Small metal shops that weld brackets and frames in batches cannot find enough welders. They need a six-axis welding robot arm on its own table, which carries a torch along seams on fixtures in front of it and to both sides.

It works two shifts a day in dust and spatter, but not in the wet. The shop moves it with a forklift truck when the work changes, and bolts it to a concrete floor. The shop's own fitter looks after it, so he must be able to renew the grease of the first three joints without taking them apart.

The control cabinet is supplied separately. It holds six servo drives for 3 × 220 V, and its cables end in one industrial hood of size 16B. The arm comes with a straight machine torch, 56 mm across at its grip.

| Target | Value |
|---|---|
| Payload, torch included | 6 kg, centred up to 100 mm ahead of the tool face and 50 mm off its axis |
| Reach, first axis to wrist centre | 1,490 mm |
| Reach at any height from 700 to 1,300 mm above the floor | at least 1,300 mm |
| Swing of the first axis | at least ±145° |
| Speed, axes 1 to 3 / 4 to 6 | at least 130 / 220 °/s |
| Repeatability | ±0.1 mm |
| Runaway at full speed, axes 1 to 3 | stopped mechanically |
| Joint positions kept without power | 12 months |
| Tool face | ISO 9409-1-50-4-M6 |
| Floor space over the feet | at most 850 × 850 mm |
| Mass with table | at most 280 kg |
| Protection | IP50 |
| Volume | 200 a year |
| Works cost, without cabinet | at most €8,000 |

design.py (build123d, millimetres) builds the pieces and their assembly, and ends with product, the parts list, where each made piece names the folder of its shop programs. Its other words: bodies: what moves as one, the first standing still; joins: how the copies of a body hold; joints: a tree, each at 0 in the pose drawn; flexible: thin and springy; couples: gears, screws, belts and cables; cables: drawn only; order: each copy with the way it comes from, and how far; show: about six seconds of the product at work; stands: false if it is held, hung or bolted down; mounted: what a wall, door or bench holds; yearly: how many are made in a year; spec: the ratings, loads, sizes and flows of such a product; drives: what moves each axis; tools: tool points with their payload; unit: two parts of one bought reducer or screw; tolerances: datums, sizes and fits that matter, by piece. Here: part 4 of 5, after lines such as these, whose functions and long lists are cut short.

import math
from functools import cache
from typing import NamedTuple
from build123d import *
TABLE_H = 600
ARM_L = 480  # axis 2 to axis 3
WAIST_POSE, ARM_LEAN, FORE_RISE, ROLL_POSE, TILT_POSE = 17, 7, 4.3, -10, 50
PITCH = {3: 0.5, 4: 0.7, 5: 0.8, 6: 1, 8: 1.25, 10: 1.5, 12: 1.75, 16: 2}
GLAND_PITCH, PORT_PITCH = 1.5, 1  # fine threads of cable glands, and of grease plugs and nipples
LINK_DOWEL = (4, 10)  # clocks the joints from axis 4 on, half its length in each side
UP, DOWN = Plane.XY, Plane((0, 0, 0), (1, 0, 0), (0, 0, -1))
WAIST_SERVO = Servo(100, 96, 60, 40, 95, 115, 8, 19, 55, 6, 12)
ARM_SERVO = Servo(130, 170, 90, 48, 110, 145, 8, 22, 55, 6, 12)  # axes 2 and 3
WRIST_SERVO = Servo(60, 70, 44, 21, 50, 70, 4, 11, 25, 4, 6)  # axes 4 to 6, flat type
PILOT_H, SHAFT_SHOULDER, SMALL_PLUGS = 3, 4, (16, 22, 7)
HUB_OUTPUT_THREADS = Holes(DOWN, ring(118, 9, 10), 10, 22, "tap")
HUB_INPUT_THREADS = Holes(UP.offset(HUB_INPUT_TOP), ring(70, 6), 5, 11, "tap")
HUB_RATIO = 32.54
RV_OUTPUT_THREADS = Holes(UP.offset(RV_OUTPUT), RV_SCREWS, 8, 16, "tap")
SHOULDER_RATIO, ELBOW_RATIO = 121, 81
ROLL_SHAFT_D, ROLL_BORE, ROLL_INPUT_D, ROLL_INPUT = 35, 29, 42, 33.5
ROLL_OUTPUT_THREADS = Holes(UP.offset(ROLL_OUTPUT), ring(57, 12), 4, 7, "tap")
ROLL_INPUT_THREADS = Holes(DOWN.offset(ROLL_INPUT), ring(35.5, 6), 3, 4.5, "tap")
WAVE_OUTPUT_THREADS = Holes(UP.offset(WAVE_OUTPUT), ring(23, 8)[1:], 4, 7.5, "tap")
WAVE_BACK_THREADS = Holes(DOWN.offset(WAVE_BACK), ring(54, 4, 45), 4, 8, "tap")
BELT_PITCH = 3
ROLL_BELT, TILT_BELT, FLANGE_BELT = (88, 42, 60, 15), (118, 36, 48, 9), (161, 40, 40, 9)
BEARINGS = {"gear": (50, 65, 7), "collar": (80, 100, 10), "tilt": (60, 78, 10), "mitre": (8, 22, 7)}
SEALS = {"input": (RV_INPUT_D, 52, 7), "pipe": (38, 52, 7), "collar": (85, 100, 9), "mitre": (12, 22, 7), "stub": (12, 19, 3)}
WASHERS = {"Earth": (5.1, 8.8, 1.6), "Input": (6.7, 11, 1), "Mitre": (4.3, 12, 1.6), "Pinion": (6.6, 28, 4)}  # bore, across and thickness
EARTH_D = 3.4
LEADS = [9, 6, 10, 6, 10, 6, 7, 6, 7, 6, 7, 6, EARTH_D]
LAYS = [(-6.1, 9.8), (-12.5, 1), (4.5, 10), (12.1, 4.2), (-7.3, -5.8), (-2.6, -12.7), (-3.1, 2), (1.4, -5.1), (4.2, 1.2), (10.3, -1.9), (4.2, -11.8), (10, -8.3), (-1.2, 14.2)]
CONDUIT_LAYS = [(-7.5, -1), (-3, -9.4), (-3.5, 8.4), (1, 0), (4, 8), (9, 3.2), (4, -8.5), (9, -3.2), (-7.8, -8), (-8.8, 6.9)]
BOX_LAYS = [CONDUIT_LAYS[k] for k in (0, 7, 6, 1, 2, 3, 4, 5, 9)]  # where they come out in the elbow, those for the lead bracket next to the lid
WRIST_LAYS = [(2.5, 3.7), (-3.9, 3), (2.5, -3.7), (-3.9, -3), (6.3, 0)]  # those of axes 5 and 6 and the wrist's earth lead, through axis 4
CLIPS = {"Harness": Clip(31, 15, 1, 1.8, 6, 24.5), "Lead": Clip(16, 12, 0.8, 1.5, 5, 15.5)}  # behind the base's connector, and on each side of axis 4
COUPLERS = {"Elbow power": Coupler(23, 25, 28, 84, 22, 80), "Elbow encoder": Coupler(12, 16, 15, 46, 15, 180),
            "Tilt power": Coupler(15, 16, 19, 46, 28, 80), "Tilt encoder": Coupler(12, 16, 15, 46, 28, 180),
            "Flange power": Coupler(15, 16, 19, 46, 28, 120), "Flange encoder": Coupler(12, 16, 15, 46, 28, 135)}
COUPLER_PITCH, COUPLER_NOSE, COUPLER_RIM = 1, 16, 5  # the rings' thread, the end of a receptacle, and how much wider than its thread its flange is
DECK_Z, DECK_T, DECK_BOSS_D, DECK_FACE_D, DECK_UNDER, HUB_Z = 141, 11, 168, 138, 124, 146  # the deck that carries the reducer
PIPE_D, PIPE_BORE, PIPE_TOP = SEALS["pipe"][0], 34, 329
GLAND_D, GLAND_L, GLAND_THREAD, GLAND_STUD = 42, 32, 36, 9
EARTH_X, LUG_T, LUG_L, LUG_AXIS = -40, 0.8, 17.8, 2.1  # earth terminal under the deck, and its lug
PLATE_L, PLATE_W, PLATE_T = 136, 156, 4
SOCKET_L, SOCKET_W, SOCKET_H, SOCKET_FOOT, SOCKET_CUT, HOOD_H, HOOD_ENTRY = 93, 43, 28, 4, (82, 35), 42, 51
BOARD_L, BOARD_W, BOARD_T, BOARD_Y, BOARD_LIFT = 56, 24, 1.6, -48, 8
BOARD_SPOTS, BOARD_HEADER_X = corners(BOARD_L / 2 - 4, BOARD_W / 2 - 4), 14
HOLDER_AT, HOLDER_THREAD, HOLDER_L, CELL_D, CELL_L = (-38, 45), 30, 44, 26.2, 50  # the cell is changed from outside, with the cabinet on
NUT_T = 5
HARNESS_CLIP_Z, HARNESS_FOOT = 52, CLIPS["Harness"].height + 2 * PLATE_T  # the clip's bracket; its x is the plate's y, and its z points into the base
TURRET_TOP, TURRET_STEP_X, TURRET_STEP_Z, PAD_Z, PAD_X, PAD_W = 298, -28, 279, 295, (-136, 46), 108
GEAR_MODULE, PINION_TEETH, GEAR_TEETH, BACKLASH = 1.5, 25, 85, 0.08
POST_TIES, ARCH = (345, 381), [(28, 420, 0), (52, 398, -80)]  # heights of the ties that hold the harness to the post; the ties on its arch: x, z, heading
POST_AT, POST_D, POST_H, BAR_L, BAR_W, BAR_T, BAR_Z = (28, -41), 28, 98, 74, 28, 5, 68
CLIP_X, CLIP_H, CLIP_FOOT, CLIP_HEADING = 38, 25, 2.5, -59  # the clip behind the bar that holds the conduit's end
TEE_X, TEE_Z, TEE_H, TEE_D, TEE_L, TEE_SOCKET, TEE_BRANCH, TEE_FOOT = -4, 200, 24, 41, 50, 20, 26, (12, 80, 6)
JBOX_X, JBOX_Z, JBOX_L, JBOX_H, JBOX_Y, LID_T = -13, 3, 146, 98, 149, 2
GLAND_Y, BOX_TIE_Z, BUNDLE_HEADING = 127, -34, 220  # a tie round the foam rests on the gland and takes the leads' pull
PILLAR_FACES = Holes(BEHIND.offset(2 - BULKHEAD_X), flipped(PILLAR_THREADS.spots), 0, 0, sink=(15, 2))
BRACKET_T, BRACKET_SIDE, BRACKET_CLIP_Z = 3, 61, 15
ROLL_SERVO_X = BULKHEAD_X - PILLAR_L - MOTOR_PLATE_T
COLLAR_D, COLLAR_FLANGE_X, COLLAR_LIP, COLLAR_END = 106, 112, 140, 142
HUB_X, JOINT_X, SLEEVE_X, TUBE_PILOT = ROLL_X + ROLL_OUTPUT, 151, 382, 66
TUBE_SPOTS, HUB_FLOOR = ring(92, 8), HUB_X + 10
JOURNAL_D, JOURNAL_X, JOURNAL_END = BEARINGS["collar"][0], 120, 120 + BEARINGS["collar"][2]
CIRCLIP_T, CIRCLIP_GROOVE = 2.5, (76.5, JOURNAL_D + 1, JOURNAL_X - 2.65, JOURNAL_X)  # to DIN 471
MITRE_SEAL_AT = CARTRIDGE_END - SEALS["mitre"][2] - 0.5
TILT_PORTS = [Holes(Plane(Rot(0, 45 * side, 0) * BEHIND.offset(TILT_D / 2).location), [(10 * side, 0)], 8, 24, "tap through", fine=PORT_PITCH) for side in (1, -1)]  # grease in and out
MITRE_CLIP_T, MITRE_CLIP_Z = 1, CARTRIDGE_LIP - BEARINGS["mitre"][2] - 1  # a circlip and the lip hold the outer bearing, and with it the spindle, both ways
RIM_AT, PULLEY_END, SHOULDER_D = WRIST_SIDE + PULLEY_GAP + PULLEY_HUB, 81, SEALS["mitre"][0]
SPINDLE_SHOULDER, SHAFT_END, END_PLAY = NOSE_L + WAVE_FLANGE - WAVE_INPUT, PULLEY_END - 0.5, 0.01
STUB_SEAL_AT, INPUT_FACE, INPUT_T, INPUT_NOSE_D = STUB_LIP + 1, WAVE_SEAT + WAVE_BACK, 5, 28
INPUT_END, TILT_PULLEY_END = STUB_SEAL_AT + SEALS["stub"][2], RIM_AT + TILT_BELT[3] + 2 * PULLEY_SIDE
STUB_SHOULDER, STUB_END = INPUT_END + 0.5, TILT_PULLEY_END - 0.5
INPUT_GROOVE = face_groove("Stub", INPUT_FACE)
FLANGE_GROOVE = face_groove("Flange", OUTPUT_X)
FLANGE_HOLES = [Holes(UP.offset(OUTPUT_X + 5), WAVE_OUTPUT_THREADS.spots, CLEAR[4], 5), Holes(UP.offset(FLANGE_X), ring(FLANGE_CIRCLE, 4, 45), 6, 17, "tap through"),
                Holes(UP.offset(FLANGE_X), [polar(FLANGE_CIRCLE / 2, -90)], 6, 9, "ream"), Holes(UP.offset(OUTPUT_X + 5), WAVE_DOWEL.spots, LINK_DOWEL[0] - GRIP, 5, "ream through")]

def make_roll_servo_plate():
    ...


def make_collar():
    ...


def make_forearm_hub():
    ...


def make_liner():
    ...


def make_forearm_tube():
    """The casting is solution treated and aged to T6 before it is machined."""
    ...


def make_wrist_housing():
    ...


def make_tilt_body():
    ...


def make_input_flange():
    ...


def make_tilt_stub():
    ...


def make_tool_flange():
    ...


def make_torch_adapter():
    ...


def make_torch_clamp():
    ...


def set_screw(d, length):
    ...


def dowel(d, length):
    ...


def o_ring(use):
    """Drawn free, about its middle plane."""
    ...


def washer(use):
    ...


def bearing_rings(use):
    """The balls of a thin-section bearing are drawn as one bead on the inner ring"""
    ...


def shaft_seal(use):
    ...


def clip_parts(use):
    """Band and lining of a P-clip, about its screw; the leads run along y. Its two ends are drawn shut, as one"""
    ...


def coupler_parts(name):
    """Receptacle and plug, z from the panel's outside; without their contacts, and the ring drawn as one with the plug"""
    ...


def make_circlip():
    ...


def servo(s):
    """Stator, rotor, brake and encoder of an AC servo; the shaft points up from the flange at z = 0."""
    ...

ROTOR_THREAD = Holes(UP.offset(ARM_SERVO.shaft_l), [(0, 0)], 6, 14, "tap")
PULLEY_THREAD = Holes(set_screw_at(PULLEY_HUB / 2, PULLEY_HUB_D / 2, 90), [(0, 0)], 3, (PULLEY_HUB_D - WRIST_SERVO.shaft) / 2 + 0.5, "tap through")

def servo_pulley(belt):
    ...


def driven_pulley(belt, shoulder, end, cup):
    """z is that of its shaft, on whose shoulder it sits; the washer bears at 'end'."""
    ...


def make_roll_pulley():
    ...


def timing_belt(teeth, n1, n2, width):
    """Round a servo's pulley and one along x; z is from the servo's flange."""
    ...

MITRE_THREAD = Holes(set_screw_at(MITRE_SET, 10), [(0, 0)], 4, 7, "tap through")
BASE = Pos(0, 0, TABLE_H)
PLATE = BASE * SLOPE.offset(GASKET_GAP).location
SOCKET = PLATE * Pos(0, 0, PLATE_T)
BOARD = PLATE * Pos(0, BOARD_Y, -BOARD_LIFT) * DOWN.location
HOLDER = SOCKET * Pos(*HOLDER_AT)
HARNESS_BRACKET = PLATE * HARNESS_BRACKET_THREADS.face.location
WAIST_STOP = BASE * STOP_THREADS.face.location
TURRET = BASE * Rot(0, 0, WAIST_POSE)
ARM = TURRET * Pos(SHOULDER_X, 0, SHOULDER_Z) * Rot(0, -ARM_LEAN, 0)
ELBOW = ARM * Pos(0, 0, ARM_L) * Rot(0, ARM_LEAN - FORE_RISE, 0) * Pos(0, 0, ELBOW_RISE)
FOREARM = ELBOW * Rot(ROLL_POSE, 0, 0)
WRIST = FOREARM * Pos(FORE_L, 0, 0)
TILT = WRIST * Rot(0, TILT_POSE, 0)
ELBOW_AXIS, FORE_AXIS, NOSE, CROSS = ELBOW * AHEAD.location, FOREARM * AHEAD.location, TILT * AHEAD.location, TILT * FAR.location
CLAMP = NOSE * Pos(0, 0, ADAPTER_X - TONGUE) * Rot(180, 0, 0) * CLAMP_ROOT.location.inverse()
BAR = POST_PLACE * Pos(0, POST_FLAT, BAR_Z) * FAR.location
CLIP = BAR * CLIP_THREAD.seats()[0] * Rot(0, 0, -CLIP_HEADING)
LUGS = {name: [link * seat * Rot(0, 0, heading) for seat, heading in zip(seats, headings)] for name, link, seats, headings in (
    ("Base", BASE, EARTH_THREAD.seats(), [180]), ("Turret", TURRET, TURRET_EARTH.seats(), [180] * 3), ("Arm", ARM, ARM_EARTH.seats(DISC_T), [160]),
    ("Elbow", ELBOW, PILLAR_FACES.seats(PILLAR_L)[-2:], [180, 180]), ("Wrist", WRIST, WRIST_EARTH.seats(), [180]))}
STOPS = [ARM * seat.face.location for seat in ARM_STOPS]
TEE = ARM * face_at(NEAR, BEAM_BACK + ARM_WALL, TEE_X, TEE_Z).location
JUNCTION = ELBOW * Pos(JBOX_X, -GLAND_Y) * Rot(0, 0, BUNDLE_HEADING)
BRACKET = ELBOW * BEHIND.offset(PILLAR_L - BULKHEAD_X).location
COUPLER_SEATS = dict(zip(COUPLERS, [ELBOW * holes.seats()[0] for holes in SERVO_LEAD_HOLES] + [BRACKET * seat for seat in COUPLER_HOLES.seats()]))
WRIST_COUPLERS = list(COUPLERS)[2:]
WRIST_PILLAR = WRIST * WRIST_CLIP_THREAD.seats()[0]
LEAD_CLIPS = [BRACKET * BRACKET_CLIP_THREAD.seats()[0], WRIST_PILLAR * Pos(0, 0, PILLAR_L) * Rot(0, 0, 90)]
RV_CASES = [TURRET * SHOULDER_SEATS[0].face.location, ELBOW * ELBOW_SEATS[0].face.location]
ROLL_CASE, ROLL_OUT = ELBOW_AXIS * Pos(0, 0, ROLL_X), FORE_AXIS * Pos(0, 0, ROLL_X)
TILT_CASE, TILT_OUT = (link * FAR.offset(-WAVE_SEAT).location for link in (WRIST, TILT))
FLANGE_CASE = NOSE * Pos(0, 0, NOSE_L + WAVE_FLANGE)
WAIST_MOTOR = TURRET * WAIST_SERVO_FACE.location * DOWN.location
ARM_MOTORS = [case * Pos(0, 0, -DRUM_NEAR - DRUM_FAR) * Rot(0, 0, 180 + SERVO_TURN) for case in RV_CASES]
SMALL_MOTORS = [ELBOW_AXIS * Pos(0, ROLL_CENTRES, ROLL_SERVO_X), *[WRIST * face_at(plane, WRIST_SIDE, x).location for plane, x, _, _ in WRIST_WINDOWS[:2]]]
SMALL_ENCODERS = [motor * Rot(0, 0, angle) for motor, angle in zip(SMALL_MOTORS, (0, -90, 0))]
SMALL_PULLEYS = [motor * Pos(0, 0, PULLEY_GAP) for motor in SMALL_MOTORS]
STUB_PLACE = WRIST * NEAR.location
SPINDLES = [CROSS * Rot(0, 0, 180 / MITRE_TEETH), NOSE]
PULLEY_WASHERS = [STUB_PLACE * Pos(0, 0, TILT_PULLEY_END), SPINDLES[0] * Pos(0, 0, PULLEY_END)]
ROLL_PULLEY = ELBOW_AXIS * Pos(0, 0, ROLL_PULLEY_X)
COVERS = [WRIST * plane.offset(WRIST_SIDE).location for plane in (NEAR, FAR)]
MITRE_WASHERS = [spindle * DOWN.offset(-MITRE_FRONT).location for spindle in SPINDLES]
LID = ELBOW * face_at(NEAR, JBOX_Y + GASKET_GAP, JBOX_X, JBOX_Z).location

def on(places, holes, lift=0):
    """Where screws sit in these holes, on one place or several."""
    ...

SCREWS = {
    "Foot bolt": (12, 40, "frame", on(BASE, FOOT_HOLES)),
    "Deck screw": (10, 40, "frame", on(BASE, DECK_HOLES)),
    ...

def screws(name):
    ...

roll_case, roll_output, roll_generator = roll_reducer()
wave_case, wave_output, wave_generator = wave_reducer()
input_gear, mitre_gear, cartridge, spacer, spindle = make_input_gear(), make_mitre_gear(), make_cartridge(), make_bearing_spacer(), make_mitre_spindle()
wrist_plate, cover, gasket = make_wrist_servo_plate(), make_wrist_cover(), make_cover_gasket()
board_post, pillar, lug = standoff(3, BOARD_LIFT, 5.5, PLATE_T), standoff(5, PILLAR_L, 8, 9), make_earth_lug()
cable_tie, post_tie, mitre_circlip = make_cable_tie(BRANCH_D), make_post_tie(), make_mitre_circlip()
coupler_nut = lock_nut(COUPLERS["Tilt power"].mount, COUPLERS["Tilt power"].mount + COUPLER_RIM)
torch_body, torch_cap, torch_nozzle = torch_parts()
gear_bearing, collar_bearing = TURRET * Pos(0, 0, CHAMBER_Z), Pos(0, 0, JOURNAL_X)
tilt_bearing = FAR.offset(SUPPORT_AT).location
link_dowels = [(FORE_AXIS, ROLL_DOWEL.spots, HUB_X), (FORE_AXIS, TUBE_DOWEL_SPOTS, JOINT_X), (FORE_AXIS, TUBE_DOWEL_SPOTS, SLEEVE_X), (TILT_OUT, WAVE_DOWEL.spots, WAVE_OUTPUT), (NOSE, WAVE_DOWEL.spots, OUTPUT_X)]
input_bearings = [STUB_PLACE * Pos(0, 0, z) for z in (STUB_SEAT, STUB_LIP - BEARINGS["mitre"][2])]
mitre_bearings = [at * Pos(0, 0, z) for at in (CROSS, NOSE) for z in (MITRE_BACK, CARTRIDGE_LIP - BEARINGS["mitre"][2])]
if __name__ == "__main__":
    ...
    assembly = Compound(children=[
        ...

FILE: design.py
        COUPLER_SEATS["Flange encoder"] * coupler_parts("Flange encoder")[0],  # Flange encoder receptacle-1
        COUPLER_SEATS["Flange encoder"] * coupler_parts("Flange encoder")[1],  # Flange encoder plug-1
        *[COUPLER_SEATS[name] * coupler_nut for name in WRIST_COUPLERS],  # Receptacle nut
        *[at * clip_parts("Lead")[0] for at in LEAD_CLIPS],  # Lead clip band
        *[at * clip_parts("Lead")[1] for at in LEAD_CLIPS],  # Lead clip lining
        ROLL_CASE * roll_case,  # Roll reducer case-1
        ROLL_OUT * roll_output,  # Roll reducer output-1
        ROLL_CASE * roll_generator,  # Roll reducer generator-1
        ROLL_PULLEY * make_roll_pulley(),  # Roll pulley-1
        *[at * pillar for at in on(ELBOW, PILLAR_FACES) + [WRIST_PILLAR]],  # Servo standoff
        SMALL_MOTORS[0] * make_roll_servo_plate(),  # Roll servo plate-1
        *[at * wrist_plate for at in SMALL_MOTORS[1:]],  # Wrist servo plate
        *[at * servo(WRIST_SERVO)[0] for at in SMALL_MOTORS],  # Wrist servo stator
        *[at * servo(WRIST_SERVO)[1] for at in SMALL_MOTORS],  # Wrist servo rotor
        *[at * servo(WRIST_SERVO)[2] for at in SMALL_MOTORS],  # Wrist servo brake
        *[at * servo(WRIST_SERVO)[3] for at in SMALL_ENCODERS],  # Wrist servo encoder
        SMALL_PULLEYS[0] * servo_pulley(ROLL_BELT),  # Roll servo pulley-1
        SMALL_PULLEYS[1] * servo_pulley(TILT_BELT),  # Tilt servo pulley-1
        SMALL_PULLEYS[2] * servo_pulley(FLANGE_BELT),  # Flange servo pulley-1
        *[at * set_screw(3, 6) for at in on(SMALL_PULLEYS, PULLEY_THREAD)],  # Servo pulley set screw
        SMALL_MOTORS[0] * Rot(0, 0, -90) * timing_belt(*ROLL_BELT),  # Roll belt-1
        SMALL_MOTORS[1] * timing_belt(*TILT_BELT),  # Tilt belt-1
        SMALL_MOTORS[2] * timing_belt(*FLANGE_BELT),  # Flange belt-1
        STUB_PLACE * driven_pulley(TILT_BELT, STUB_SHOULDER, TILT_PULLEY_END, INPUT_NOSE_D + 2),  # Tilt pulley-1
        SPINDLES[0] * driven_pulley(FLANGE_BELT, SPINDLE_SHOULDER, PULLEY_END, SHOULDER_D + 2),  # Cross pulley-1
        *[at * washer("Mitre") for at in PULLEY_WASHERS],  # Pulley washer
        ELBOW_AXIS * make_collar(),  # Collar-1
        ELBOW_AXIS * Pos(0, 0, COLLAR_LIP) * DOWN.location * shaft_seal("collar"),  # Collar seal-1
        FORE_AXIS * collar_bearing * bearing_rings("collar")[0],  # Collar bearing inner-1
        ELBOW_AXIS * collar_bearing * bearing_rings("collar")[1],  # Collar bearing outer-1
        FORE_AXIS * make_forearm_hub(),  # Forearm hub-1
        FORE_AXIS * Pos(0, 0, JOURNAL_X - CIRCLIP_T) * make_circlip(),  # Collar circlip-1
        *[link * Pos(*spots[0], z - LINK_DOWEL[1] / 2) * dowel(*LINK_DOWEL) for link, spots, z in link_dowels],  # Link dowel
        FORE_AXIS * make_liner(),  # Liner-1
        FORE_AXIS * make_forearm_tube(),  # Forearm tube-1
        WRIST * make_wrist_housing(),  # Wrist housing-1
        *[at * gasket for at in COVERS],  # Cover gasket
        *[at * cover for at in COVERS],  # Wrist cover
        TILT_CASE * wave_case,  # Wave reducer case-1
        TILT_OUT * wave_output,  # Wave reducer output-1
        TILT_CASE * wave_generator,  # Wave reducer generator-1
        STUB_PLACE * make_tilt_stub(),  # Tilt stub-1
        STUB_PLACE * make_input_flange(),  # Input flange-1
        STUB_PLACE * Pos(0, 0, INPUT_END) * DOWN.location * shaft_seal("stub"),  # Stub seal-1
        STUB_PLACE * Pos(0, 0, sum(INPUT_GROOVE[2:]) / 2) * o_ring("Stub"),  # Stub O-ring-1
        *[at * bearing_rings("mitre")[0] for at in input_bearings],  # Input bearing inner
        *[at * bearing_rings("mitre")[1] for at in input_bearings],  # Input bearing outer
        TILT * tilt_bearing * bearing_rings("tilt")[0],  # Tilt bearing inner-1
        WRIST * tilt_bearing * bearing_rings("tilt")[1],  # Tilt bearing outer-1
        TILT * make_tilt_body(),  # Tilt body-1
        *[at * cartridge for at in (CROSS, NOSE)],  # Cartridge
        *[at * spacer for at in SPINDLES],  # Bearing spacer
        *[at * Pos(0, 0, MITRE_CLIP_Z) * mitre_circlip for at in (CROSS, NOSE)],  # Mitre circlip
        *[at * bearing_rings("mitre")[0] for at in mitre_bearings],  # Mitre bearing inner
        *[at * bearing_rings("mitre")[1] for at in mitre_bearings],  # Mitre bearing outer
        *[at * spindle for at in SPINDLES],  # Mitre spindle
        *[at * Pos(0, 0, MITRE_SEAL_AT + SEALS["mitre"][2]) * DOWN.location * shaft_seal("mitre") for at in (CROSS, NOSE)],  # Mitre seal
        *[at * mitre_gear for at in SPINDLES],  # Mitre gear
        *[at * washer("Mitre") for at in MITRE_WASHERS],  # Mitre washer
        *[at * set_screw(4, 6) for at in on(SPINDLES, MITRE_THREAD, -0.5)],  # Mitre set screw
        FLANGE_CASE * wave_case,  # Wave reducer case-2
        FLANGE_CASE * wave_output,  # Wave reducer output-2
        FLANGE_CASE * wave_generator,  # Wave reducer generator-2
        NOSE * make_tool_flange(),  # Tool flange-1
        NOSE * Pos(0, 0, sum(FLANGE_GROOVE[2:]) / 2) * o_ring("Flange"),  # Flange O-ring-1
        on(NOSE, FLANGE_HOLES[2], -8)[0] * dowel(6, 16),  # Tool dowel-1
        NOSE * make_torch_adapter(),  # Torch adapter-1
        CLAMP * make_torch_clamp(),  # Torch clamp-1
        CLAMP * torch_body,  # Torch body-1
        CLAMP * torch_cap,  # Torch cap-1
        CLAMP * torch_nozzle,  # Torch nozzle-1
        *screws("Foot bolt"),  # Foot bolt
        *screws("Deck screw"),  # Deck screw
        *screws("Connector plate screw"),  # Connector plate screw
        *screws("Socket screw"),  # Socket screw
        *screws("Board screw"),  # Board screw
        *screws("Stop screw"),  # Stop screw
        *screws("Harness bracket screw"),  # Harness bracket screw
        *screws("Harness clip screw"),  # Harness clip screw
        *screws("Tee screw"),  # Tee screw
        *screws("Lead bracket screw"),  # Lead bracket screw
        *screws("Elbow clip screw"),  # Elbow clip screw
        *screws("Wrist clip screw"),  # Wrist clip screw
        *screws("Base earth screw"),  # Base earth screw
        *screws("Turret earth screw"),  # Turret earth screw
        *screws("Arm earth screw"),  # Arm earth screw
        *screws("Elbow earth screw"),  # Elbow earth screw
        *screws("Wrist earth screw"),  # Wrist earth screw
        *screws("Ring screw"),  # Ring screw
        *screws("Stop dog"),  # Stop dog
        *screws("Gear screw"),  # Gear screw
        *screws("Turret screw"),  # Turret screw
        *screws("Waist servo screw"),  # Waist servo screw
        *screws("Pinion screw"),  # Pinion screw
        *screws("Post screw"),  # Post screw
        *screws("Cable bar screw"),  # Cable bar screw
        *screws("Clip screw"),  # Clip screw
        *screws("Shoulder case screw"),  # Shoulder case screw
        *screws("Shoulder servo screw"),  # Shoulder servo screw
        *screws("Shoulder gear screw"),  # Shoulder gear screw
        *screws("Shoulder hub screw"),  # Shoulder hub screw
        *screws("Elbow hub screw"),  # Elbow hub screw
        *screws("Elbow case screw"),  # Elbow case screw
        *screws("Elbow servo screw"),  # Elbow servo screw
        *screws("Elbow gear screw"),  # Elbow gear screw
        *screws("Roll case screw"),  # Roll case screw
        *screws("Roll pulley screw"),  # Roll pulley screw
        *screws("Roll servo screw"),  # Roll servo screw
        *screws("Roll plate screw"),  # Roll plate screw
        *screws("Collar screw"),  # Collar screw
        *screws("Lid screw"),  # Lid screw
        *screws("Rear cover screw"),  # Rear cover screw
        *screws("Forearm hub screw"),  # Forearm hub screw
        *screws("Liner screw"),  # Liner screw
        *screws("Rear flange screw"),  # Rear flange screw
        *screws("Front flange screw"),  # Front flange screw
        *screws("Tilt case screw"),  # Tilt case screw
        *screws("Input flange screw"),  # Input flange screw
        *screws("Tilt generator screw"),  # Tilt generator screw
        *screws("Tilt pulley screw"),  # Tilt pulley screw
        *screws("Cross pulley screw"),  # Cross pulley screw
        *screws("Flange generator screw"),  # Flange generator screw
        *screws("Tilt servo screw"),  # Tilt servo screw
        *screws("Flange servo screw"),  # Flange servo screw
        *screws("Wrist plate screw"),  # Wrist plate screw
        *screws("Cover screw"),  # Cover screw
        *screws("Tilt output screw"),  # Tilt output screw
        *screws("Cartridge screw"),  # Cartridge screw
        *screws("Cross mitre screw"),  # Cross mitre screw
        *screws("Nose mitre screw"),  # Nose mitre screw
        *screws("Flange case screw"),  # Flange case screw
        *screws("Tool flange screw"),  # Tool flange screw
        *screws("Adapter screw"),  # Adapter screw
        *screws("Clamp root screw"),  # Clamp root screw
        *screws("Clamp screw"),  # Clamp screw
    ])


# ================================================================ product
def made(name, material, finish, **more):
    return {name: {"folder": name.lower().replace(" ", "_"), "material": material, "finish": finish, **more}}


def threads(*sets):
    return [{"male": False, "d": h.d, "pitch": h.pitch, "from": list(at.position), "to": list((at * Pos(0, 0, h.sink[1] - h.depth)).position)} for h in sets for at in h.seats()]


def stud(d, length, fine=0):
    return [{"male": True, "d": d, "pitch": fine or PITCH[d], "from": [0, 0, 0], "to": [0, 0, -length]}]


def unit(bought, *parts):
    """The parts of one bought unit: name, material, finish, grams and threads."""
    return {name: {"bought": bought, "material": material, "finish": finish, "grams": grams, **({"threads": own[0]} if own and own[0] else {})} for name, material, finish, grams, *own in parts}


def servo_unit(name, rating, grams, *own):
    return unit(f"AC servo motor {rating}, with 24 V spring brake, thermal protector and 17-bit absolute encoder", (f"{name} servo stator", "aluminium", "black paint", 0.55 * grams), (f"{name} servo rotor", "steel", BRIGHT, 0.27 * grams, *own),
                (f"{name} servo brake", "steel", "blackened steel", 0.14 * grams), (f"{name} servo encoder", "aluminium", "black paint", 0.04 * grams))


def arm_reducer_unit(name, ratio):
    return unit(f"cycloidal reducer, size 42, {ratio} to 1, 412 N m, with main bearings and input gear", (f"{name} reducer case", "alloy steel", ORANGE, 2300),
                (f"{name} reducer carrier", "alloy steel", BRIGHT, 4000, threads(RV_OUTPUT_THREADS)), (f"{name} input gear", "alloy steel", BRIGHT, 260))


def bearing_unit(name, use, grams):
    bought = "thin section bearing {} x {} x {}, radial, sealed".format(*BEARINGS[use])
    return unit(bought, (f"{name} bearing inner", "bearing steel", BRIGHT, 0.4 * grams), (f"{name} bearing outer", "bearing steel", BRIGHT, 0.6 * grams))


def seal_unit(name, use, grams):
    return unit("rotary shaft seal {} x {} x {}, type A, nbr".format(*SEALS[use]), (name, "rubber NBR", "black rubber", grams))


def washer_unit(name, bought, material, grams):
    return unit(bought.format(*WASHERS[name]), (f"{name} washer", material, "zinc steel", grams))


def pulley_unit(name, belt, driven, bore, grams):
    return unit(f"timing pulley HTD 3M, {belt[1 + driven]} teeth, {belt[3]} mm belt, {'no' if driven else 'two'} flanges, bore {bore}", (name, "aluminium 6061", "aluminium", grams, not driven and threads(PULLEY_THREAD)))


def belt_unit(name, belt):
    teeth, width = belt[::3]
    return {name: {"bought": f"timing belt round-tooth 3 mm, {width} wide, endless, {teeth * BELT_PITCH} long, {teeth} teeth", "material": "rubber", "finish": "black rubber", "grams": teeth * width / 150, "flexible": True}}


def ring_thread(d, start, end, male=False, pitch=GLAND_PITCH):
    return [{"male": male, "d": d, "pitch": pitch, "from": [0, 0, start], "to": [0, 0, end]}]


def clip_unit(name, grams):
    clip = CLIPS[name]
    return unit(f"retaining clip DIN 3016-1 with rubber profile, {clip.d} x {clip.width}, for M{clip.screw}", (f"{name} clip band", "zinc steel", "zinc steel", 0.8 * grams), (f"{name} clip lining", "rubber EPDM", "black rubber", 0.2 * grams))


def coupler_unit(name, kind, grams):
    """The half that the base's loom feeds has the sockets, so that no live pin lies open."""
    c, in_wall = COUPLERS[name], name not in WRIST_COUPLERS
    mount = ring_thread(c.mount, *((-GLAND_STUD, 0) if in_wall else (-BRACKET_T, NUT_T)), True)
    barrel, ring = (ring_thread(c.thread, COUPLER_NOSE - 9, COUPLER_NOSE, male, COUPLER_PITCH) for male in (True, False))
    contacts = ("sockets", "pins")[::1 if in_wall else -1]
    return {**unit(f"circular panel receptacle M{c.thread}, screened, {kind}, with {contacts[0]}", (f"{name} receptacle", "brass, nickel plated", "nickel", 0.45 * grams, mount + barrel)),
            **unit(f"circular cable plug M{c.thread}, screened, {kind}, with {contacts[1]}", (f"{name} plug", "brass, nickel plated", "nickel", 0.55 * grams, ring))}


def copies(name, *numbers):
    return [f"{name}-{k}" for k in numbers or range(1, len(SCREWS[name][3]) + 1)]


def first(*names):
    return [f"{name}-1" for name in names]


def point(place, *at):
    return list((place * Pos(*at)).position) if at else list(place.position)

def way(place, *along):
    return list((place * Pos(*(along or (0, 0, 1)))).position - place.position)


def put(names, place=BASE, along=(0, 0, 1), travel=80):
    return {"put": first(names) if isinstance(names, str) else names, "from": way(place, *along), "travel": travel}


def group(name, place, along, travel, *group_steps):
    """Built on the bench, then put in."""
    return [{"group": name, "steps": list(group_steps)}, put([f"@{name}"], place, along, travel)]


def drive_in(name, *numbers):
    _, length, _, places = SCREWS[name]
    return put(copies(name, *numbers), places[numbers[0] - 1 if numbers else 0], travel=length + 4)


def slip_in(name, lift):
    """Screws that come in from the side, along the tube."""
    return [{"put": [copy], "path": [way(at, 0, 0, lift), way(at, x, y, 0)]} for copy, at, (x, y) in zip(copies(name), SCREWS[name][3], TUBE_SPOTS)]


def servo_parts(name, k=1):
    return [f"{name} servo {part}-{k}" for part in ("stator", "rotor", "brake", "encoder")]


def servo_case(name, k=1):
    return [copy for copy in servo_parts(name, k) if "rotor" not in copy]


def small_servo(axis, k, plate):
    """The bench steps of one of the three small servos; its belt is hung over the pulley as a loose loop."""
    at = SMALL_MOTORS[k - 1]
    return [{"put": servo_parts("Wrist", k)}, put([plate], at, travel=30), drive_in(f"{axis} servo screw"), put(f"{axis} servo pulley", at, travel=30),
            put([f"Servo pulley set screw-{k}"], at, (0, 1, 0), 12), {"put": first(f"{axis} belt"), "in_place": "opened"}]


def cartridge_steps(name, k, *pressed_on):
    at, rings = SPINDLES[k - 1], lambda n: [f"Mitre bearing inner-{n}", f"Mitre bearing outer-{n}"]
    return [{"put": [f"Cartridge-{k}"]}, *pressed_on, put(rings(2 * k), at, BACK, 40), put([f"Mitre circlip-{k}"], at, BACK, 30), put([f"Bearing spacer-{k}"], at, BACK, 35), put(rings(2 * k - 1), at, BACK, 15),
            put([f"Mitre spindle-{k}"], at, travel=60), put([f"Mitre seal-{k}"], at, travel=35), put([f"Mitre gear-{k}"], at, BACK, 20), put([f"Mitre washer-{k}"], at, BACK, 10),
            drive_in(f"{name} mitre screw"), put([f"Mitre set screw-{k}"], at, (1, 0, 0), 12)]


def drum_steps(name, k):
    """Seal, reducer and servo of the shoulder or the elbow."""
    case, motor = RV_CASES[k - 1], ARM_MOTORS[k - 1]
    return [put([f"Input seal-{k}"], motor, BACK, 30), put([f"Grease plug-{k + 2}"], motor, BACK, 15),
            *group(f"{name} reducer", case, OUT, 120, {"put": first(f"{name} reducer case", f"{name} reducer carrier")}, put(copies("Hub dowel", *range(3 * k - 2, 3 * k + 1)), case, travel=20),
                   {"put": [f"Drum O-ring-{k}"], "in_place": "opened"}), drive_in(f"{name} case screw"),
            *group(f"{name} servo", motor, BACK, 130, {"put": servo_parts("Arm", k)}, put(f"{name} input gear", motor), put([f"Input washer-{k}"], motor, travel=10), drive_in(f"{name} gear screw")),
            drive_in(f"{name} servo screw")]


def pulley_steps(name, at, k):
    return [put(f"{name} pulley", at, travel=20), put([f"Pulley washer-{k}"], at, travel=10), drive_in(f"{name} pulley screw")]


def stop_steps(k):
    at = STOPS[k - 1]
    return [*group(f"stop {k}", at, OUT, 50, {"put": [f"Stop pin-{k}"]}, put([f"Stop buffer-{k}"], at, travel=20)), put([f"Stop set screw-{k}"], ARM, (1, 0, 0), 20)]


def clip_copies(name, k=1):
    return [f"{name} clip {part}-{k}" for part in ("band", "lining")]


def coupler_copies(names, *parts):
    return [f"{name} {part}-1" for name in names for part in parts]


def earth_parts(*numbers):
    return copies("Earth lug", *numbers) + copies("Earth washer", *numbers)


def earth_steps(name, *numbers, travel=40):
    return [put(parts, LUGS[name][0], travel=travel) for parts in (copies("Earth lug", *numbers), copies("Earth washer", *numbers), copies(f"{name} earth screw"))]


def hinge(name, parent, child, place, limits=None, along=(0, 0, 1)):
    return {"name": name, "type": "hinge", "on": parent, "moves": child, "at": point(place), "axis": way(place, *along), **({"range": [round(v, 1) for v in limits]} if limits else {})}


def cable(d, finish, *route):
    """A route is (body, place, point, direction) along the way."""
    return {"d": d, "finish": finish, "through": [[body, point(place, *at), way(place, *along)] for body, place, at, along in route]}


def strand(body, place, offset, *stations):
    """One lead of a bundle that runs in the plane y = 0 of its place: stations are (x, z, heading in degrees)."""
    return [(body, place, (x + offset[0] * math.sin(a), offset[1], z - offset[0] * math.cos(a)), (math.cos(a), 0, math.sin(a))) for x, z, a in ((x, z, math.radians(a)) for x, z, a in stations)]


def run(body, place, *stations):
    return [(body, place, at, along) for at, along in stations]


def plug(body, motor, s, encoder, side=0):
    """Where a lead ends on a large servo: in line with the plug, or from one side."""
    z = -s.body - s.cap / 2 if encoder else 0.15 * s.frame - s.body
    if side:
        return [(body, motor, (s.frame * (0.48 if encoder else 0.58), side * s.frame * (0.125 if encoder else 0.13), z), (0, -side, 0))]
    return [(body, motor, (s.frame * (0.6 if encoder else 0.65), 0, z), (-1, 0, 0))]


def small_plug(body, cap, side):
    """Where a lead ends on a small servo."""
    length, width, height = SMALL_PLUGS
    return [(body, cap, (-length / 2, side * width / 4, -WRIST_SERVO.body - WRIST_SERVO.cap - height / 2), (1, 0, 0))]


def up_the_pipe(lay, tie=POST_TIES[1]):
    """One lead from the base's connector through its clip, round a slack loop and up the pipe to the post: a metre of it shares the waist's twist."""
    a, b = lay
    route = run("frame", PLATE, ((-1.3 * a, b, PLATE_T - 8), BACK), *[((-a, b, z - HARNESS_CLIP_Z), BACK) for z in (17, -28)])
    for x, y, z, heading, rise in SLACK_LOOP:
        route += strand("frame", BASE * Pos(x, y) * Rot(0, 0, heading), lay, (0, z, rise))
    return route + strand("frame", BASE, lay, (0, DECK_UNDER + 10, 90)) + strand("turret", TURRET, lay, (0, PIPE_TOP - 14, 90), (0, tie + 2, 90))


def into_conduit(lay):
    return strand("turret", TURRET, lay, *ARCH, (*CONDUIT_START[::2], CLIP_HEADING))


def out_of_conduit(k):
    """Out of the gland, and on through the elbow."""
    return strand("elbow", JUNCTION, BOX_LAYS[k], (0, -66, 90), (0, BOX_TIE_Z + 2, 90)) + run("elbow", ELBOW, *BOX_WAYS[k])


def at_coupler(name, at_plug, along):
    c = COUPLERS[name]
    return run("elbow", COUPLER_SEATS[name], ((0, 0, c.front if at_plug else -c.back), along))


def through_roll(k):
    """One lead from the elbow's clip through the liner to the wrist's clip; between the two it shares the twist of axis 4."""
    clip, (y, z) = CLIPS["Lead"], WRIST_LAYS[k]
    (x0, _, _), (x1, y1, z1) = (point(link.inverse() * at, -clip.reach, 0, clip.height) for link, at in zip((ELBOW, WRIST), LEAD_CLIPS))
    return (run("elbow", ELBOW, *CLIP_WAYS[k], *[((x, y, z), FORTH) for x in (x0 - clip.width / 2, ROLL_SERVO_X + 2)]) + run("forearm", FOREARM, *[((x, y, z), FORTH) for x in (HUB_X + 20, SLEEVE_X)])
            + run("forearm", WRIST, *[((x1 + end * clip.width / 2, y1 + y, z1 + z), FORTH) for end in (-2, 1)], *WRIST_WAYS[k]))


def harness():
    """Power (with brake and earth) and encoder lead of each axis, from the base's connector on."""
    cables = []
    for k, (lay, d) in enumerate(zip(LAYS[:-1], LEADS)):
        axis, encoder = k // 2 + 1, k % 2
        route, side = up_the_pipe(lay, POST_TIES[axis > 1]), 1 - 2 * encoder
        if axis == 1 and encoder:
            routes = [route + run("turret", TURRET, ((-10, -25, 378), (0.5, -1, 0)), ((-22, -48, 402), (-1, 0.6, 1))) + plug("turret", WAIST_MOTOR, WAIST_SERVO, encoder, 1)]
        elif axis == 1:
            routes = [route + run("turret", TURRET, ((17, 51, 401), (0.3, 1, 0.7)), ((-29, 85, 385), (-0.6, -1, -0.9))) + plug("turret", WAIST_MOTOR, WAIST_SERVO, encoder, -1)]
        elif axis == 2:
            routes = [route + run("turret", TURRET, ((20 + 9 * encoder, 50, 414), (0.45, 1, -0.3)), ((80, 165 + 45 * encoder, 335), (0.35, 0.6, -1))) + plug("turret", ARM_MOTORS[0], ARM_SERVO, encoder)]
        else:
            routes, onward = [route + into_conduit(CONDUIT_LAYS[k - 4])], out_of_conduit(k - 4)
            if axis == 3:
                name = list(COUPLERS)[encoder]
                routes += [onward + at_coupler(name, False, OUT), at_coupler(name, True, OUT) + run("elbow", ELBOW, *SERVO_WAYS[encoder]) + plug("elbow", ARM_MOTORS[1], ARM_SERVO, encoder, 1)]
            elif axis == 4:
                routes += [onward + small_plug("elbow", SMALL_ENCODERS[0], side)]
            else:
                name = WRIST_COUPLERS[k - 8]
                routes += [onward + at_coupler(name, True, BACK), at_coupler(name, False, BACK) + through_roll(k - 8) + small_plug("forearm", SMALL_ENCODERS[axis - 4], side * (11 - 2 * axis))]
        cables += [cable(d, RED, *route) for route in routes]
    return cables


def conduit_ways():
    """From the turret's clip to the tee, and from the tee to the elbow's gland."""
    below, above = ([((0, side * y, TEE_H), (0, 1, 0)) for y in (TEE_L / 2 + 5, TEE_L / 2 - TEE_SOCKET)] for side in (-1, 1))
    return (run("turret", TURRET, (CONDUIT_START, (0.6, 0, -1)), ((105, -1, 319), (1, -0.1, -0.6)), ((160, -42, 269), (0.4, -1, -1)), ((217, -108, 235), (1, -0.6, 0.1)))
            + run("lower arm", ARM, ((50, -142, -57), (0.2, 0, 1)), ((5, -129, 65), (-0.6, 0, 1))) + run("lower arm", TEE, *below),
            run("lower arm", TEE, *above[::-1]) + run("lower arm", ARM, ((-8, -123, ARM_L - 65), OUT)) + run("elbow", ELBOW, *[((JBOX_X, -GLAND_Y, z), OUT) for z in (-90, -76, -60)]))


def supply_cable(d, offset):
    """From the hood toward the cabinet."""
    return cable(d, "black rubber", ("frame", SOCKET, (-SOCKET_L / 2 - 27, 0, HOOD_ENTRY + offset), (-1, 0, 0)),
                 *strand("frame", BASE, (-offset, -0.6 * offset), (-386, 26, -116), (-533, -283, -116), (-680, -535, -132)),
                 ("frame", BASE, (-860, -1.2 * offset, d / 2 + 0.5 - TABLE_H), (-1, 0, 0)))


def backup_leads(pole, finish):
    """From the cell to the back-up board, and from the board to the encoder contacts of the socket."""
    x, top = BOARD_HEADER_X + 1.25 * pole, BOARD_T + 7
    return [cable(1.5, finish, ("frame", HOLDER, (-4 * pole - 4, 0, -HOLDER_L), BACK), ("frame", PLATE, (-46 - pole, 0, -52), (0, -1, 0)), ("frame", BOARD, (-x, 0, top), BACK)),
            cable(1.5, finish, ("frame", BOARD, (x, 0, top), OUT), ("frame", PLATE, (x + 21, -32, -30), (0.3, 1, 0)), ("frame", SOCKET, (x + 18, -6, -8), OUT))]


def earth_leads():
    """From the socket's earth terminal to the base and to the turret, from there through the conduit to lower arm and elbow, and on to the wrist."""
    def end(body, name, k, way):
        return [(body, LUGS[name][k], (LUG_L, 0, LUG_AXIS), (way, 0, 0))]

    def to_the_tee(k, lay):
        return end("turret", "Turret", k, 1) + run("turret", TURRET, ((4, 22 + 6 * k, 316), OUT), ((-4 * k, 20, 385), (0, -0.2, 1))) + into_conduit(lay)[:-1] + lower[:-1]

    lower, upper = conduit_ways()
    branch = run("lower arm", TEE, ((0, -14, TEE_H), (0, 1, 0)), *[((-x, 0, TEE_H), (-1, 0, 0)) for x in (14, TEE_BRANCH)])
    routes = [[("frame", SOCKET, (34, 8, -8), BACK), *run("frame", BASE, ((-150, 8, 88), (1, 0, -0.55)), ((-78, 0, 116), (1, 0, 0.2))), *end("frame", "Base", 0, -1)],
              up_the_pipe(LAYS[-1]) + run("turret", TURRET, ((-2, 28, 397), (0, 1, 0)), ((-3, 43, 380), BACK), ((0, 47, 315), BACK)) + end("turret", "Turret", 0, -1),
              to_the_tee(2, CONDUIT_LAYS[-1]) + branch + run("lower arm", ARM, ((-43, -127, TEE_Z - 13), BACK), ((-35, -113, 80), (0.1, 0.2, -1))) + end("lower arm", "Arm", 0, -1),
              to_the_tee(1, CONDUIT_LAYS[-2]) + upper[1:-2] + out_of_conduit(8) + end("elbow", "Elbow", 0, -1),
              end("elbow", "Elbow", 1, 1) + through_roll(4) + end("forearm", "Wrist", 0, -1)]
    return [cable(EARTH_D, "#7fae2b plastic", *route) for route in routes]


ORANGE, GREY, SLATE, BRIGHT, RED = "#ff7f2a paint", "#3a3b3e paint", "#343b46 paint", "bright steel", "#c8281c plastic"
S235, S355, IRON, A356, BAR_ALLOY, C45, CRMO = "mild steel S235", "structural steel S355", "cast iron", "aluminium A356", "aluminium 6061-T6", "steel C45", "alloy steel 42CrMo4"
OUT, BACK, FORTH = (0, 0, 1), (0, 0, -1), (1, 0, 0)
ELBOW_POSE = ARM_LEAN - FORE_RISE
WAIST_RATIO = HUB_RATIO * GEAR_TEETH / PINION_TEETH
CONDUIT_START = (POST_AT[0] + CLIP_X - 6, 1, PAD_Z + BAR_Z + 10)
SLACK_LOOP = [(-115, -30, 30, -48, -14), (-50, -100, 18, -32, 0), (45, -112, 18, 22, 0), (118, -10, 18, 88, 0), (55, 105, 18, 152, 0), (-48, 88, 30, 225, 14), (-37, 16, 66, 312, 40)]  # x, y, z, heading, rise
# Points and directions on the ways of the leads through elbow and wrist, in the order of their lays; they bend at three diameters or more
BOX_WAYS = [[((-11, -113, 5), (-0.3, 0.5, 1)), ((-36, -83, 37), (-1, 1, 0.4)), ((-69, -30, 27), (-0.3, 1, -0.4))],  # axis 3: over and behind the lead bracket
            [((-59, -109, 4), (-0.9, 1, 0.5)), ((-70, -86, 11), (-0.3, 1, 0.2)), ((-92, -2, 7), (-0.3, 1, -0.2))],
            [((2, -111, 30), (0.4, 1, 0.5)), ((-13, -65, 36), (-1, 0.6, -0.1)), ((-85, -21, 59), (0, 1, 0.3))],  # axis 4: over it
            [((-36, -105, 33), (-1, 0.5, 0.5)), ((-61, -80, 35), (-0.7, 1, -0.2)), ((-83, -47, 36), (-0.7, 1, 0.4))],
            [((-11, -136, -9), (-0.6, -0.3, 1)), ((-41, -135, 14), (-1, 0.6, 0.4))], [((-24, -129, 7), (-0.6, 0.6, 1))],  # axes 5 and 6: to their plugs
            [((-17, -137.5, -14), (-0.8, -0.1, 1)), ((-34, -136, -4), (-1, 0.3, 0.2)), ((-50, -126, -4.3), (-0.9, 1, -0.25))], [((-23.8, -127.9, -12.4), (-0.7, 1, 0.9))],
            [((0, -113, -14), (0.1, 1, 0.5)), ((-4, -53, -25), (-0.1, 1, -0.3))]]  # earth: under it
CLIP_WAYS = [[((-42, -5, 11), (1, 0.7, -0.4))], [((-27, -12, 10), (0.8, 1, -0.7))], [((-44, -8, -6), (1, 0.8, 0.1))], [((-26, -13, -5), (0.8, 1, 0.2))],
             [((-9, 12, -37), (-1, -0.2, -0.3)), ((-38, 10, -21), (-0.1, 0, 1))]]
WRIST_WAYS = [[((-205, 27, 34), (0.8, 1, 0.1)), ((-156, 45, 35), FORTH), ((-116, 38, 27), (1, -0.4, -1))],  # axis 5: over the servo of axis 6
              [((-202, -15, 31), (1, 0.1, 0.4)), ((-170, 2, 35), (1, 0.9, 0)), ((-124, 35, 22), (0.7, 0, -1))],
              [((-230.8, -7.3, 7.9), (1, -0.95, 0.2)), ((-213.9, -29.9, 7.8), (1, -0.8, -0.1)), ((-200.4, -35, 6.4), (1, -0.05, -0.1))],
              [((-206.7, -34.3, -3.9), (1, -0.35, -0.25)), ((-197.7, -35.3, -5.3), (1, 0.1, -0.05))],
              [((-233, 2, 7), (1, -0.3, -0.4)), ((-209, -43, -11), (0.5, -1, -0.3))]]
SERVO_WAYS = [[((-41, 218, -18), (1, 0.8, -0.6)), ((65, 224, -105), (0.7, -0.4, -1)), ((84, 200, -183), (-0.2, -0.2, -1)), ((30, 198, -250), (-1, 0.3, -0.35))],  # round servo 3
              [((-81, 165, -14), (1, 0.9, -0.6)), ((36, 183, -95), (1, -0.1, -0.9)), ((92, 194, -174), (0.1, 0.4, -1)), ((30, 243, -250), (-1, 0.3, -0.35))]]

BODIES = {
    "frame": [],
    "turret": first("Waist reducer case", "Waist O-ring", "Turntable ring", "Gear bearing outer", "Turret", "Pipe seal", "Grease nipple", "Cable post", "Cable bar", "Shoulder reducer case", "Drum O-ring", "Input seal")
    + first("Turret O-ring", "Servo O-ring", "Conduit clip", "Felt strip", "Pipe foam") + copies("Grease plug", 3, 5) + copies("Turret dowel", 1, 2) + copies("Cable tie", 1, 2) + copies("Post tie", 1, 2)
    + earth_parts(2, 3, 4) + servo_case("Waist") + servo_case("Arm", 1),
    "waist input": first("Waist reducer input", "Centre gear", "Gear bearing inner"),
    "waist rotor": first("Waist servo rotor", "Waist pinion", "Pinion washer"),
    "shoulder rotor": first("Arm servo rotor", "Shoulder input gear", "Input washer"),
    "lower arm": first("Lower arm", "Conduit tee", "Shoulder reducer carrier", "Elbow reducer carrier") + copies("Hub dowel", *range(1, 7)) + copies("Grease plug", 1, 2) + copies("Port O-ring", 1, 2)
    + copies("Hub disc", 1, 2) + copies("Stop pin", 1, 2) + copies("Stop buffer", 1, 2) + copies("Stop set screw", 1, 2) + earth_parts(5),
    "elbow": first("Elbow housing", "Elbow reducer case", "Junction lid", "Rear cover", "Conduit gland", "Roll reducer case", "Roll servo plate", "Roll belt", "Collar", "Collar seal", "Collar bearing outer")
    + first("Lid gasket", "Conduit foam", "Box tie", "Lead bracket") + clip_copies("Lead", 1) + coupler_copies(COUPLERS, "receptacle", "plug") + copies("Receptacle nut", 1, 2, 3, 4)
    + ["Drum O-ring-2", "Input seal-2", "Grease plug-4"] + earth_parts(6, 7) + copies("Servo standoff", *range(1, 9)) + servo_case("Arm", 2) + servo_case("Wrist", 1),
    "elbow rotor": ["Arm servo rotor-2", "Elbow input gear-1", "Input washer-2"],
    "roll input": first("Roll reducer generator", "Roll pulley"),
    "roll rotor": first("Wrist servo rotor", "Roll servo pulley", "Servo pulley set screw"),
    "forearm": first("Roll reducer output", "Collar bearing inner", "Forearm hub", "Collar circlip", "Liner", "Forearm tube", "Wrist housing", "Wave reducer case", "Input flange", "Tilt bearing outer", "Tilt belt", "Flange belt")
    + first("Stub seal", "Stub O-ring") + ["Servo standoff-9"] + clip_copies("Lead", 2)
    + copies("Link dowel", 1, 2, 3) + copies("Input bearing outer", 1, 2) + earth_parts(8) + copies("Cover gasket", 1, 2) + copies("Wrist cover", 1, 2) + copies("Wrist servo plate", 1, 2) + servo_case("Wrist", 2) + servo_case("Wrist", 3),
    "tilt input": first("Wave reducer generator", "Tilt stub", "Tilt pulley", "Pulley washer") + copies("Input bearing inner", 1, 2),
    "tilt rotor": ["Wrist servo rotor-2", "Tilt servo pulley-1", "Servo pulley set screw-2"],
    "flange rotor": ["Wrist servo rotor-3", "Flange servo pulley-1", "Servo pulley set screw-3"],
    "tilt body": first("Tilt body", "Wave reducer output", "Tilt bearing inner") + ["Wave reducer case-2", "Link dowel-4"] + copies("Cartridge", 1, 2) + copies("Mitre bearing outer", 1, 2, 3, 4)
    + copies("Mitre seal", 1, 2) + copies("Mitre circlip", 1, 2) + copies("Wrist grease plug", 1, 2),
    "cross spindle": first("Mitre spindle", "Mitre gear", "Mitre washer", "Mitre set screw", "Bearing spacer", "Cross pulley") + ["Pulley washer-2"] + copies("Mitre bearing inner", 1, 2),
    "flange input": ["Mitre spindle-2", "Mitre gear-2", "Mitre washer-2", "Mitre set screw-2", "Bearing spacer-2", "Wave reducer generator-2"] + copies("Mitre bearing inner", 3, 4),
    "tool": first("Tool flange", "Flange O-ring", "Tool dowel", "Torch adapter", "Torch clamp", "Torch body", "Torch cap", "Torch nozzle") + ["Wave reducer output-2", "Link dowel-5", "Grease plug-6"],
}

# "opened" stands for an O-ring that is stretched over its seat or a loose belt that is hung over one pulley, and "wound" for a strip of felt or foam that is laid round
ORDER = [
    # The table is welded first
    {"put": copies("Shoe", 1, 2, 3, 4)}, put(copies("Leg", 1, 2, 3, 4)), put(copies("Rail", 1, 3), travel=120), put(copies("Rail", 2, 4), travel=120), put(copies("Rail", 5, 6), travel=120), put("Table top"),
    put(copies("Foot dowel", 1, 2), travel=30),
    *group("base", BASE, OUT, 60,
           {"put": first("Base")}, put("Cable pipe"), {"put": first("Pipe O-ring"), "in_place": "opened"}, put(["Port O-ring-3"], travel=20),
           *earth_steps("Base", 1), put("Pipe grommet", BASE, BACK, 20), put("Drain plug", BASE, (0, 1, 0), 20),
           *group("waist reducer", BASE, OUT, 200,
                  {"put": first("Waist reducer case", "Waist reducer carrier", "Waist reducer input")}, put("Deck dowel", BASE, BACK, 20), {"put": first("Waist O-ring"), "in_place": "opened"},
                  put("Turntable ring"), drive_in("Ring screw"), drive_in("Stop dog"), put(copies("Turret dowel", 1, 2), travel=20), {"put": first("Felt strip"), "in_place": "wound"}),
           drive_in("Deck screw")),
    *group("waist stop", WAIST_STOP, OUT, 60, {"put": first("Waist stop")}, *[put([f"Stop cushion-{k}"], WAIST_STOP, (side, 0, 0), 10) for k, side in ((1, 1), (2, -1))]), drive_in("Stop screw"),
    drive_in("Foot bolt"), put("Centre gear", travel=110), drive_in("Gear screw"),
    put(first("Gear bearing inner", "Gear bearing outer")), put("Turret O-ring", travel=130), put("Turret", travel=130),
    drive_in("Turret screw"), put("Pipe seal", travel=50), put("Grease nipple", travel=20), put(["Grease plug-5"], travel=20), *earth_steps("Turret", 2, 3, 4),
    *group("cable post", BASE, OUT, 120, {"put": first("Cable post")}, put("Cable bar", BAR, travel=20), drive_in("Cable bar screw"), put("Conduit clip", CLIP, travel=20), drive_in("Clip screw")),
    drive_in("Post screw"), put("Servo O-ring"),
    *group("waist servo", BASE, OUT, 80, {"put": servo_parts("Waist")}, put("Waist pinion", WAIST_MOTOR, travel=60), put("Pinion washer", WAIST_MOTOR, travel=10), drive_in("Pinion screw")),
    drive_in("Waist servo screw"), *drum_steps("Shoulder", 1),
    *group("lower arm", RV_CASES[0], OUT, 80, {"put": first("Lower arm")}, put(copies("Port O-ring", 1, 2), RV_CASES[0], BACK, 10), *stop_steps(1), *stop_steps(2)),
    put("Hub disc", RV_CASES[0]), drive_in("Shoulder hub screw"),
    *group("elbow", RV_CASES[1], BACK, 160,
           {"put": first("Elbow housing")}, put(copies("Servo standoff", *range(1, 9)), ELBOW_AXIS, BACK, 220),
           *group("roll reducer", ELBOW_AXIS, OUT, 100, {"put": first("Roll reducer case", "Roll reducer output", "Roll reducer generator")}, put("Roll pulley", ELBOW_AXIS, BACK, 20), drive_in("Roll pulley screw")),
           drive_in("Roll case screw"),
           {"group": "roll servo", "steps": small_servo("Roll", 1, "Roll servo plate-1")},
           {"put": ["@roll servo"], "path": [way(ELBOW, -26, 0, 0), way(ELBOW, 0, 0, -32), way(ELBOW, -180, 0, 0)]}, drive_in("Roll plate screw"),
           *group("forearm hub", ELBOW_AXIS, OUT, 120,
                  {"put": first("Forearm hub")}, put(["Link dowel-1"], ELBOW_AXIS, BACK, 15), put(["Link dowel-2"], ELBOW_AXIS, travel=15),
                  *group("collar", ELBOW_AXIS, BACK, 70, {"put": first("Collar")}, put("Collar seal", ELBOW_AXIS, BACK, 60)),
                  put(first("Collar bearing inner", "Collar bearing outer"), ELBOW_AXIS, BACK, 50), put("Collar circlip", ELBOW_AXIS, BACK, 40),
                  put("Liner", ELBOW_AXIS, travel=150), drive_in("Liner screw")),
           drive_in("Forearm hub screw"), drive_in("Collar screw"),
           *drum_steps("Elbow", 2), put("Conduit gland", ELBOW, BACK, 15)),
    put(["Hub disc-2"], RV_CASES[1]), drive_in("Elbow hub screw"), put(copies("Grease plug", 1, 2), RV_CASES[1], travel=20),
    # A long bit reaches the tube's rear screws through the holes of its front flange; the front screws take a hexagon key beside the tube
    put("Forearm tube", FORE_AXIS, travel=30), *slip_in("Rear flange screw", 25),
    *group("wrist", FORE_AXIS, OUT, 30,
           {"put": first("Wrist housing")}, put(["Link dowel-3"], FORE_AXIS, BACK, 15), put(["Servo standoff-9"], WRIST_PILLAR, travel=130),
           *group("tilt body", WRIST, (1, 0, 0), 120, {"put": first("Tilt body")}, put(["Link dowel-4"], CROSS, BACK, 15),
                  *[put([f"Wrist grease plug-{k}"], on(TILT, port)[0], travel=15) for k, port in enumerate(TILT_PORTS, 1)]),
           *group("tilt reducer", STUB_PLACE, OUT, 40,
                  {"put": first("Wave reducer case", "Wave reducer output", "Wave reducer generator")},
                  *group("input flange", STUB_PLACE, OUT, 20, {"put": first("Input flange")}, *[put([f"Input bearing inner-{k}", f"Input bearing outer-{k}"], STUB_PLACE, BACK, 25) for k in (2, 1)],
                         put("Stub seal", STUB_PLACE, travel=10), put("Stub O-ring", STUB_PLACE, BACK, 10)),
                  drive_in("Input flange screw"), put("Tilt stub", STUB_PLACE, travel=30), drive_in("Tilt generator screw")),
           drive_in("Tilt case screw"), put(copies("Tilt output screw"), CROSS, travel=110),
           *group("cross cartridge", CROSS, OUT, 60, *cartridge_steps("Cross", 1, put(first("Tilt bearing inner", "Tilt bearing outer"), CROSS, BACK, 40))),
           drive_in("Cartridge screw", 1, 2, 3, 4), *pulley_steps("Cross", CROSS, 2),
           *group("nose cartridge", NOSE, OUT, 80, *cartridge_steps("Nose", 2)), put(copies("Cartridge screw", 5, 6, 7, 8), NOSE, travel=55),
           put([f"Wave reducer {part}-2" for part in ("case", "output", "generator")], NOSE, travel=20), drive_in("Flange case screw"), drive_in("Flange generator screw"),
           *group("tool flange", NOSE, OUT, 15, {"put": first("Tool flange")}, put(["Link dowel-5"], NOSE, BACK, 15), put("Flange O-ring", NOSE, BACK, 15)),
           drive_in("Tool flange screw"), put(["Grease plug-6"], NOSE, travel=25),
           *pulley_steps("Tilt", STUB_PLACE, 1),
           *group("tilt servo", SMALL_MOTORS[1], OUT, 100, *small_servo("Tilt", 2, "Wrist servo plate-1")), drive_in("Wrist plate screw", 1, 2, 3, 4),
           *group("flange servo", SMALL_MOTORS[2], OUT, 100, *small_servo("Flange", 3, "Wrist servo plate-2")), drive_in("Wrist plate screw", 5, 6, 7, 8)),
    *slip_in("Front flange screw", 35),
    # The wrist's loom is clipped to its bracket on the bench. Its small plugs go one by one through the liner, and are plugged in through the windows of the wrist's housing
    {"group": "lead bracket", "steps": [{"put": first("Lead bracket")}, put(coupler_copies(WRIST_COUPLERS, "receptacle"), BRACKET, (1, 0, 0), 25), put(copies("Receptacle nut", 1, 2, 3, 4), BRACKET, (-1, 0, 0), 25),
                                        put(clip_copies("Lead", 1), LEAD_CLIPS[0], travel=20), drive_in("Elbow clip screw")]},
    {"put": ["@lead bracket"], "path": [way(ELBOW, -10, 0, -3), way(ELBOW, 0, 14, -1), way(ELBOW, -170, 0, 0)]}, drive_in("Lead bracket screw"),
    put(clip_copies("Lead", 2), WRIST_PILLAR, travel=90), drive_in("Wrist clip screw"),
    # The base's leads come made up and tested. At the base's end they have only their crimped contacts, which go first: through the gland, along the conduit and down the pipe.
    # So one lead is changed by taking its contacts out of the socket, and the wraps of foam off
    *earth_steps("Elbow", 6, 7, travel=175), put(coupler_copies(list(COUPLERS)[:2], "receptacle"), ELBOW, (0, 1, 0), 30), put(coupler_copies(list(COUPLERS)[:2], "plug"), ELBOW, (0, 1, 0), 20), put(coupler_copies(WRIST_COUPLERS, "plug"), LID, travel=100),
    {"put": first("Conduit tee"), "path": [way(ARM, -8, 0, 0), way(ARM, 0, 0, 12 - TEE_Z), way(ARM, 0, -70, 0)]}, drive_in("Tee screw"),
    *earth_steps("Arm", 5), *earth_steps("Wrist", 8), {"put": first("Pipe foam", "Conduit foam"), "in_place": "wound"},
    {"put": copies("Cable tie", 1, 2) + copies("Post tie", 1, 2) + first("Box tie"), "in_place": "tied"},
    put("Cover gasket", COVERS[0], travel=30), put("Wrist cover", COVERS[0], travel=30), drive_in("Cover screw", *range(1, 7)),
    put(["Cover gasket-2"], COVERS[1], travel=30), put(["Wrist cover-2"], COVERS[1], travel=30), drive_in("Cover screw", *range(7, 13)),
    put("Lid gasket", LID, travel=20), put("Junction lid", LID, travel=20), drive_in("Lid screw"), put("Rear cover", ELBOW_AXIS, BACK, 30), drive_in("Rear cover screw", 1), drive_in("Rear cover screw", 2),
    # The loom's slack reaches out of the base's window, so that it is clamped and its contacts are put in with the plate in hand
    # Hood and gland belong to the cabinet's cables and are latched on last; here they come with their socket
    put("Plate gasket", PLATE, travel=20),
    *group("connector plate", PLATE, OUT, 120, {"put": first("Connector plate")}, put(first("Connector socket", "Connector hood", "Hood gland"), PLATE, travel=20), drive_in("Socket screw"),
           put(copies("Board standoff", 1, 2, 3, 4), BOARD, travel=10), put("Backup board", BOARD, travel=10), drive_in("Board screw"),
           put("Cell holder", PLATE, travel=60), put("Holder nut", PLATE, BACK, 50),
           put("Harness bracket", HARNESS_BRACKET, travel=10), drive_in("Harness bracket screw"), put(clip_copies("Harness"), HARNESS_BRACKET, travel=25), drive_in("Harness clip screw")),
    drive_in("Connector plate screw"), put("Backup cell", PLATE, travel=60), put("Cell cap", PLATE, travel=20),
    *group("torch adapter", NOSE, OUT, 20, {"put": first("Torch adapter")}, put("Tool dowel", NOSE, BACK, 15)), drive_in("Adapter screw"), put("Torch clamp", NOSE, travel=20), put(copies("Clamp root screw"), NOSE, travel=50),
    put(first("Torch body", "Torch cap", "Torch nozzle"), CLAMP, travel=190), drive_in("Clamp screw"),
]

product = {
    "name": "Six-axis welding robot arm, 6 kg, on its table",
    "yearly": 200,
    "pieces": {
        **made("Shoe", S235, SLATE), **made("Leg", S235, SLATE), **made("Rail", S235, SLATE), **made("Table top", S235, "#232426 paint"),
        **made("Base", IRON, GREY), **made("Cable pipe", S235, "#a89f55 zinc"), **made("Connector plate", S235, GREY), **made("Backup board", "FR4", "green"),
        **made("Plate gasket", "rubber NBR", "black rubber"), **made("Harness bracket", S235, "zinc steel"), **made("Stop pin", S355, "blackened steel"),
        **made("Turntable ring", S235, "blackened steel"), **made("Centre gear", CRMO, BRIGHT), **made("Waist pinion", CRMO, BRIGHT), **made("Turret", IRON, ORANGE),
        **made("Cable post", BAR_ALLOY, ORANGE), **made("Cable bar", S235, ORANGE), **made("Lower arm", A356, ORANGE), **made("Hub disc", C45, ORANGE),
        **made("Elbow housing", A356, ORANGE), **made("Junction lid", S235, ORANGE), **made("Lid gasket", "rubber NBR", "black rubber"), **made("Rear cover", BAR_ALLOY, ORANGE), **made("Roll servo plate", S235, "zinc steel"),
        **made("Collar", BAR_ALLOY, ORANGE), **made("Forearm hub", C45, ORANGE), **made("Liner", "acetal (POM)", "white plastic"),
        **made("Forearm tube", A356, ORANGE), **made("Input flange", "aluminium 7075-T6", "aluminium"),
        **made("Wrist housing", A356, ORANGE), **made("Wrist cover", A356, ORANGE), **made("Cover gasket", "rubber NBR", "black rubber"), **made("Wrist servo plate", S235, "zinc steel"),
        **made("Tilt body", A356, ORANGE), **made("Tilt stub", C45, BRIGHT), **made("Cartridge", "aluminium 7075-T6", "aluminium"), **made("Bearing spacer", BAR_ALLOY, "aluminium"), **made("Mitre spindle", C45, BRIGHT),
        **made("Tool flange", C45, "#c8742e paint"), **made("Torch adapter", BAR_ALLOY, "#b06a3c paint"), **made("Torch clamp", BAR_ALLOY, "#b06a3c paint"),
        **made("Waist stop", S355, "blackened steel"), **made("Lead bracket", S235, "zinc steel"),
        **servo_unit("Waist", "220 V 1 kW, 3.2 N m, 3000 rpm, 100 frame", 4400, threads(ROTOR_THREAD)), **servo_unit("Arm", "220 V 1.5 kW, 4.8 N m, 3000 rpm, 130 frame", 7200, threads(ROTOR_THREAD)),
        **servo_unit("Wrist", "220 V 200 W, 0.64 N m, 3000 rpm, 60 frame", 1150),
        **unit(f"hollow cycloidal reducer, size 50, {HUB_RATIO} to 1, 490 N m, with main bearings", ("Waist reducer case", "alloy steel", "blackened steel", 5400),
               ("Waist reducer carrier", "alloy steel", BRIGHT, 8200, threads(HUB_OUTPUT_THREADS)), ("Waist reducer input", "alloy steel", BRIGHT, 1000, threads(HUB_INPUT_THREADS))),
        **arm_reducer_unit("Shoulder", SHOULDER_RATIO), **arm_reducer_unit("Elbow", ELBOW_RATIO),
        **unit("strain wave reducer with hollow shaft and crossed roller bearing, size 25, 50 to 1, 39 N m", ("Roll reducer case", "alloy steel", "grey steel", 1300),
               ("Roll reducer output", "bearing steel", BRIGHT, 450, threads(ROLL_OUTPUT_THREADS)), ("Roll reducer generator", "alloy steel", BRIGHT, 300, threads(ROLL_INPUT_THREADS))),
        **unit("strain wave reducer, unit 17, 50 to 1, 21 N m, with crossed roller bearing", ("Wave reducer case", "alloy steel", BRIGHT, 400, threads(WAVE_BACK_THREADS)),
               ("Wave reducer output", "bearing steel", BRIGHT, 130, threads(WAVE_OUTPUT_THREADS)), ("Wave reducer generator", "alloy steel", BRIGHT, 80)),
        **pulley_unit("Roll servo pulley", ROLL_BELT, False, "11 with keyway", 58), **pulley_unit("Roll pulley", ROLL_BELT, True, ROLL_BORE, 70), **belt_unit("Roll belt", ROLL_BELT),
        **pulley_unit("Tilt servo pulley", TILT_BELT, False, "11 with keyway", 31), **pulley_unit("Tilt pulley", TILT_BELT, True, "8 with flat, counterbored", 37), **belt_unit("Tilt belt", TILT_BELT),
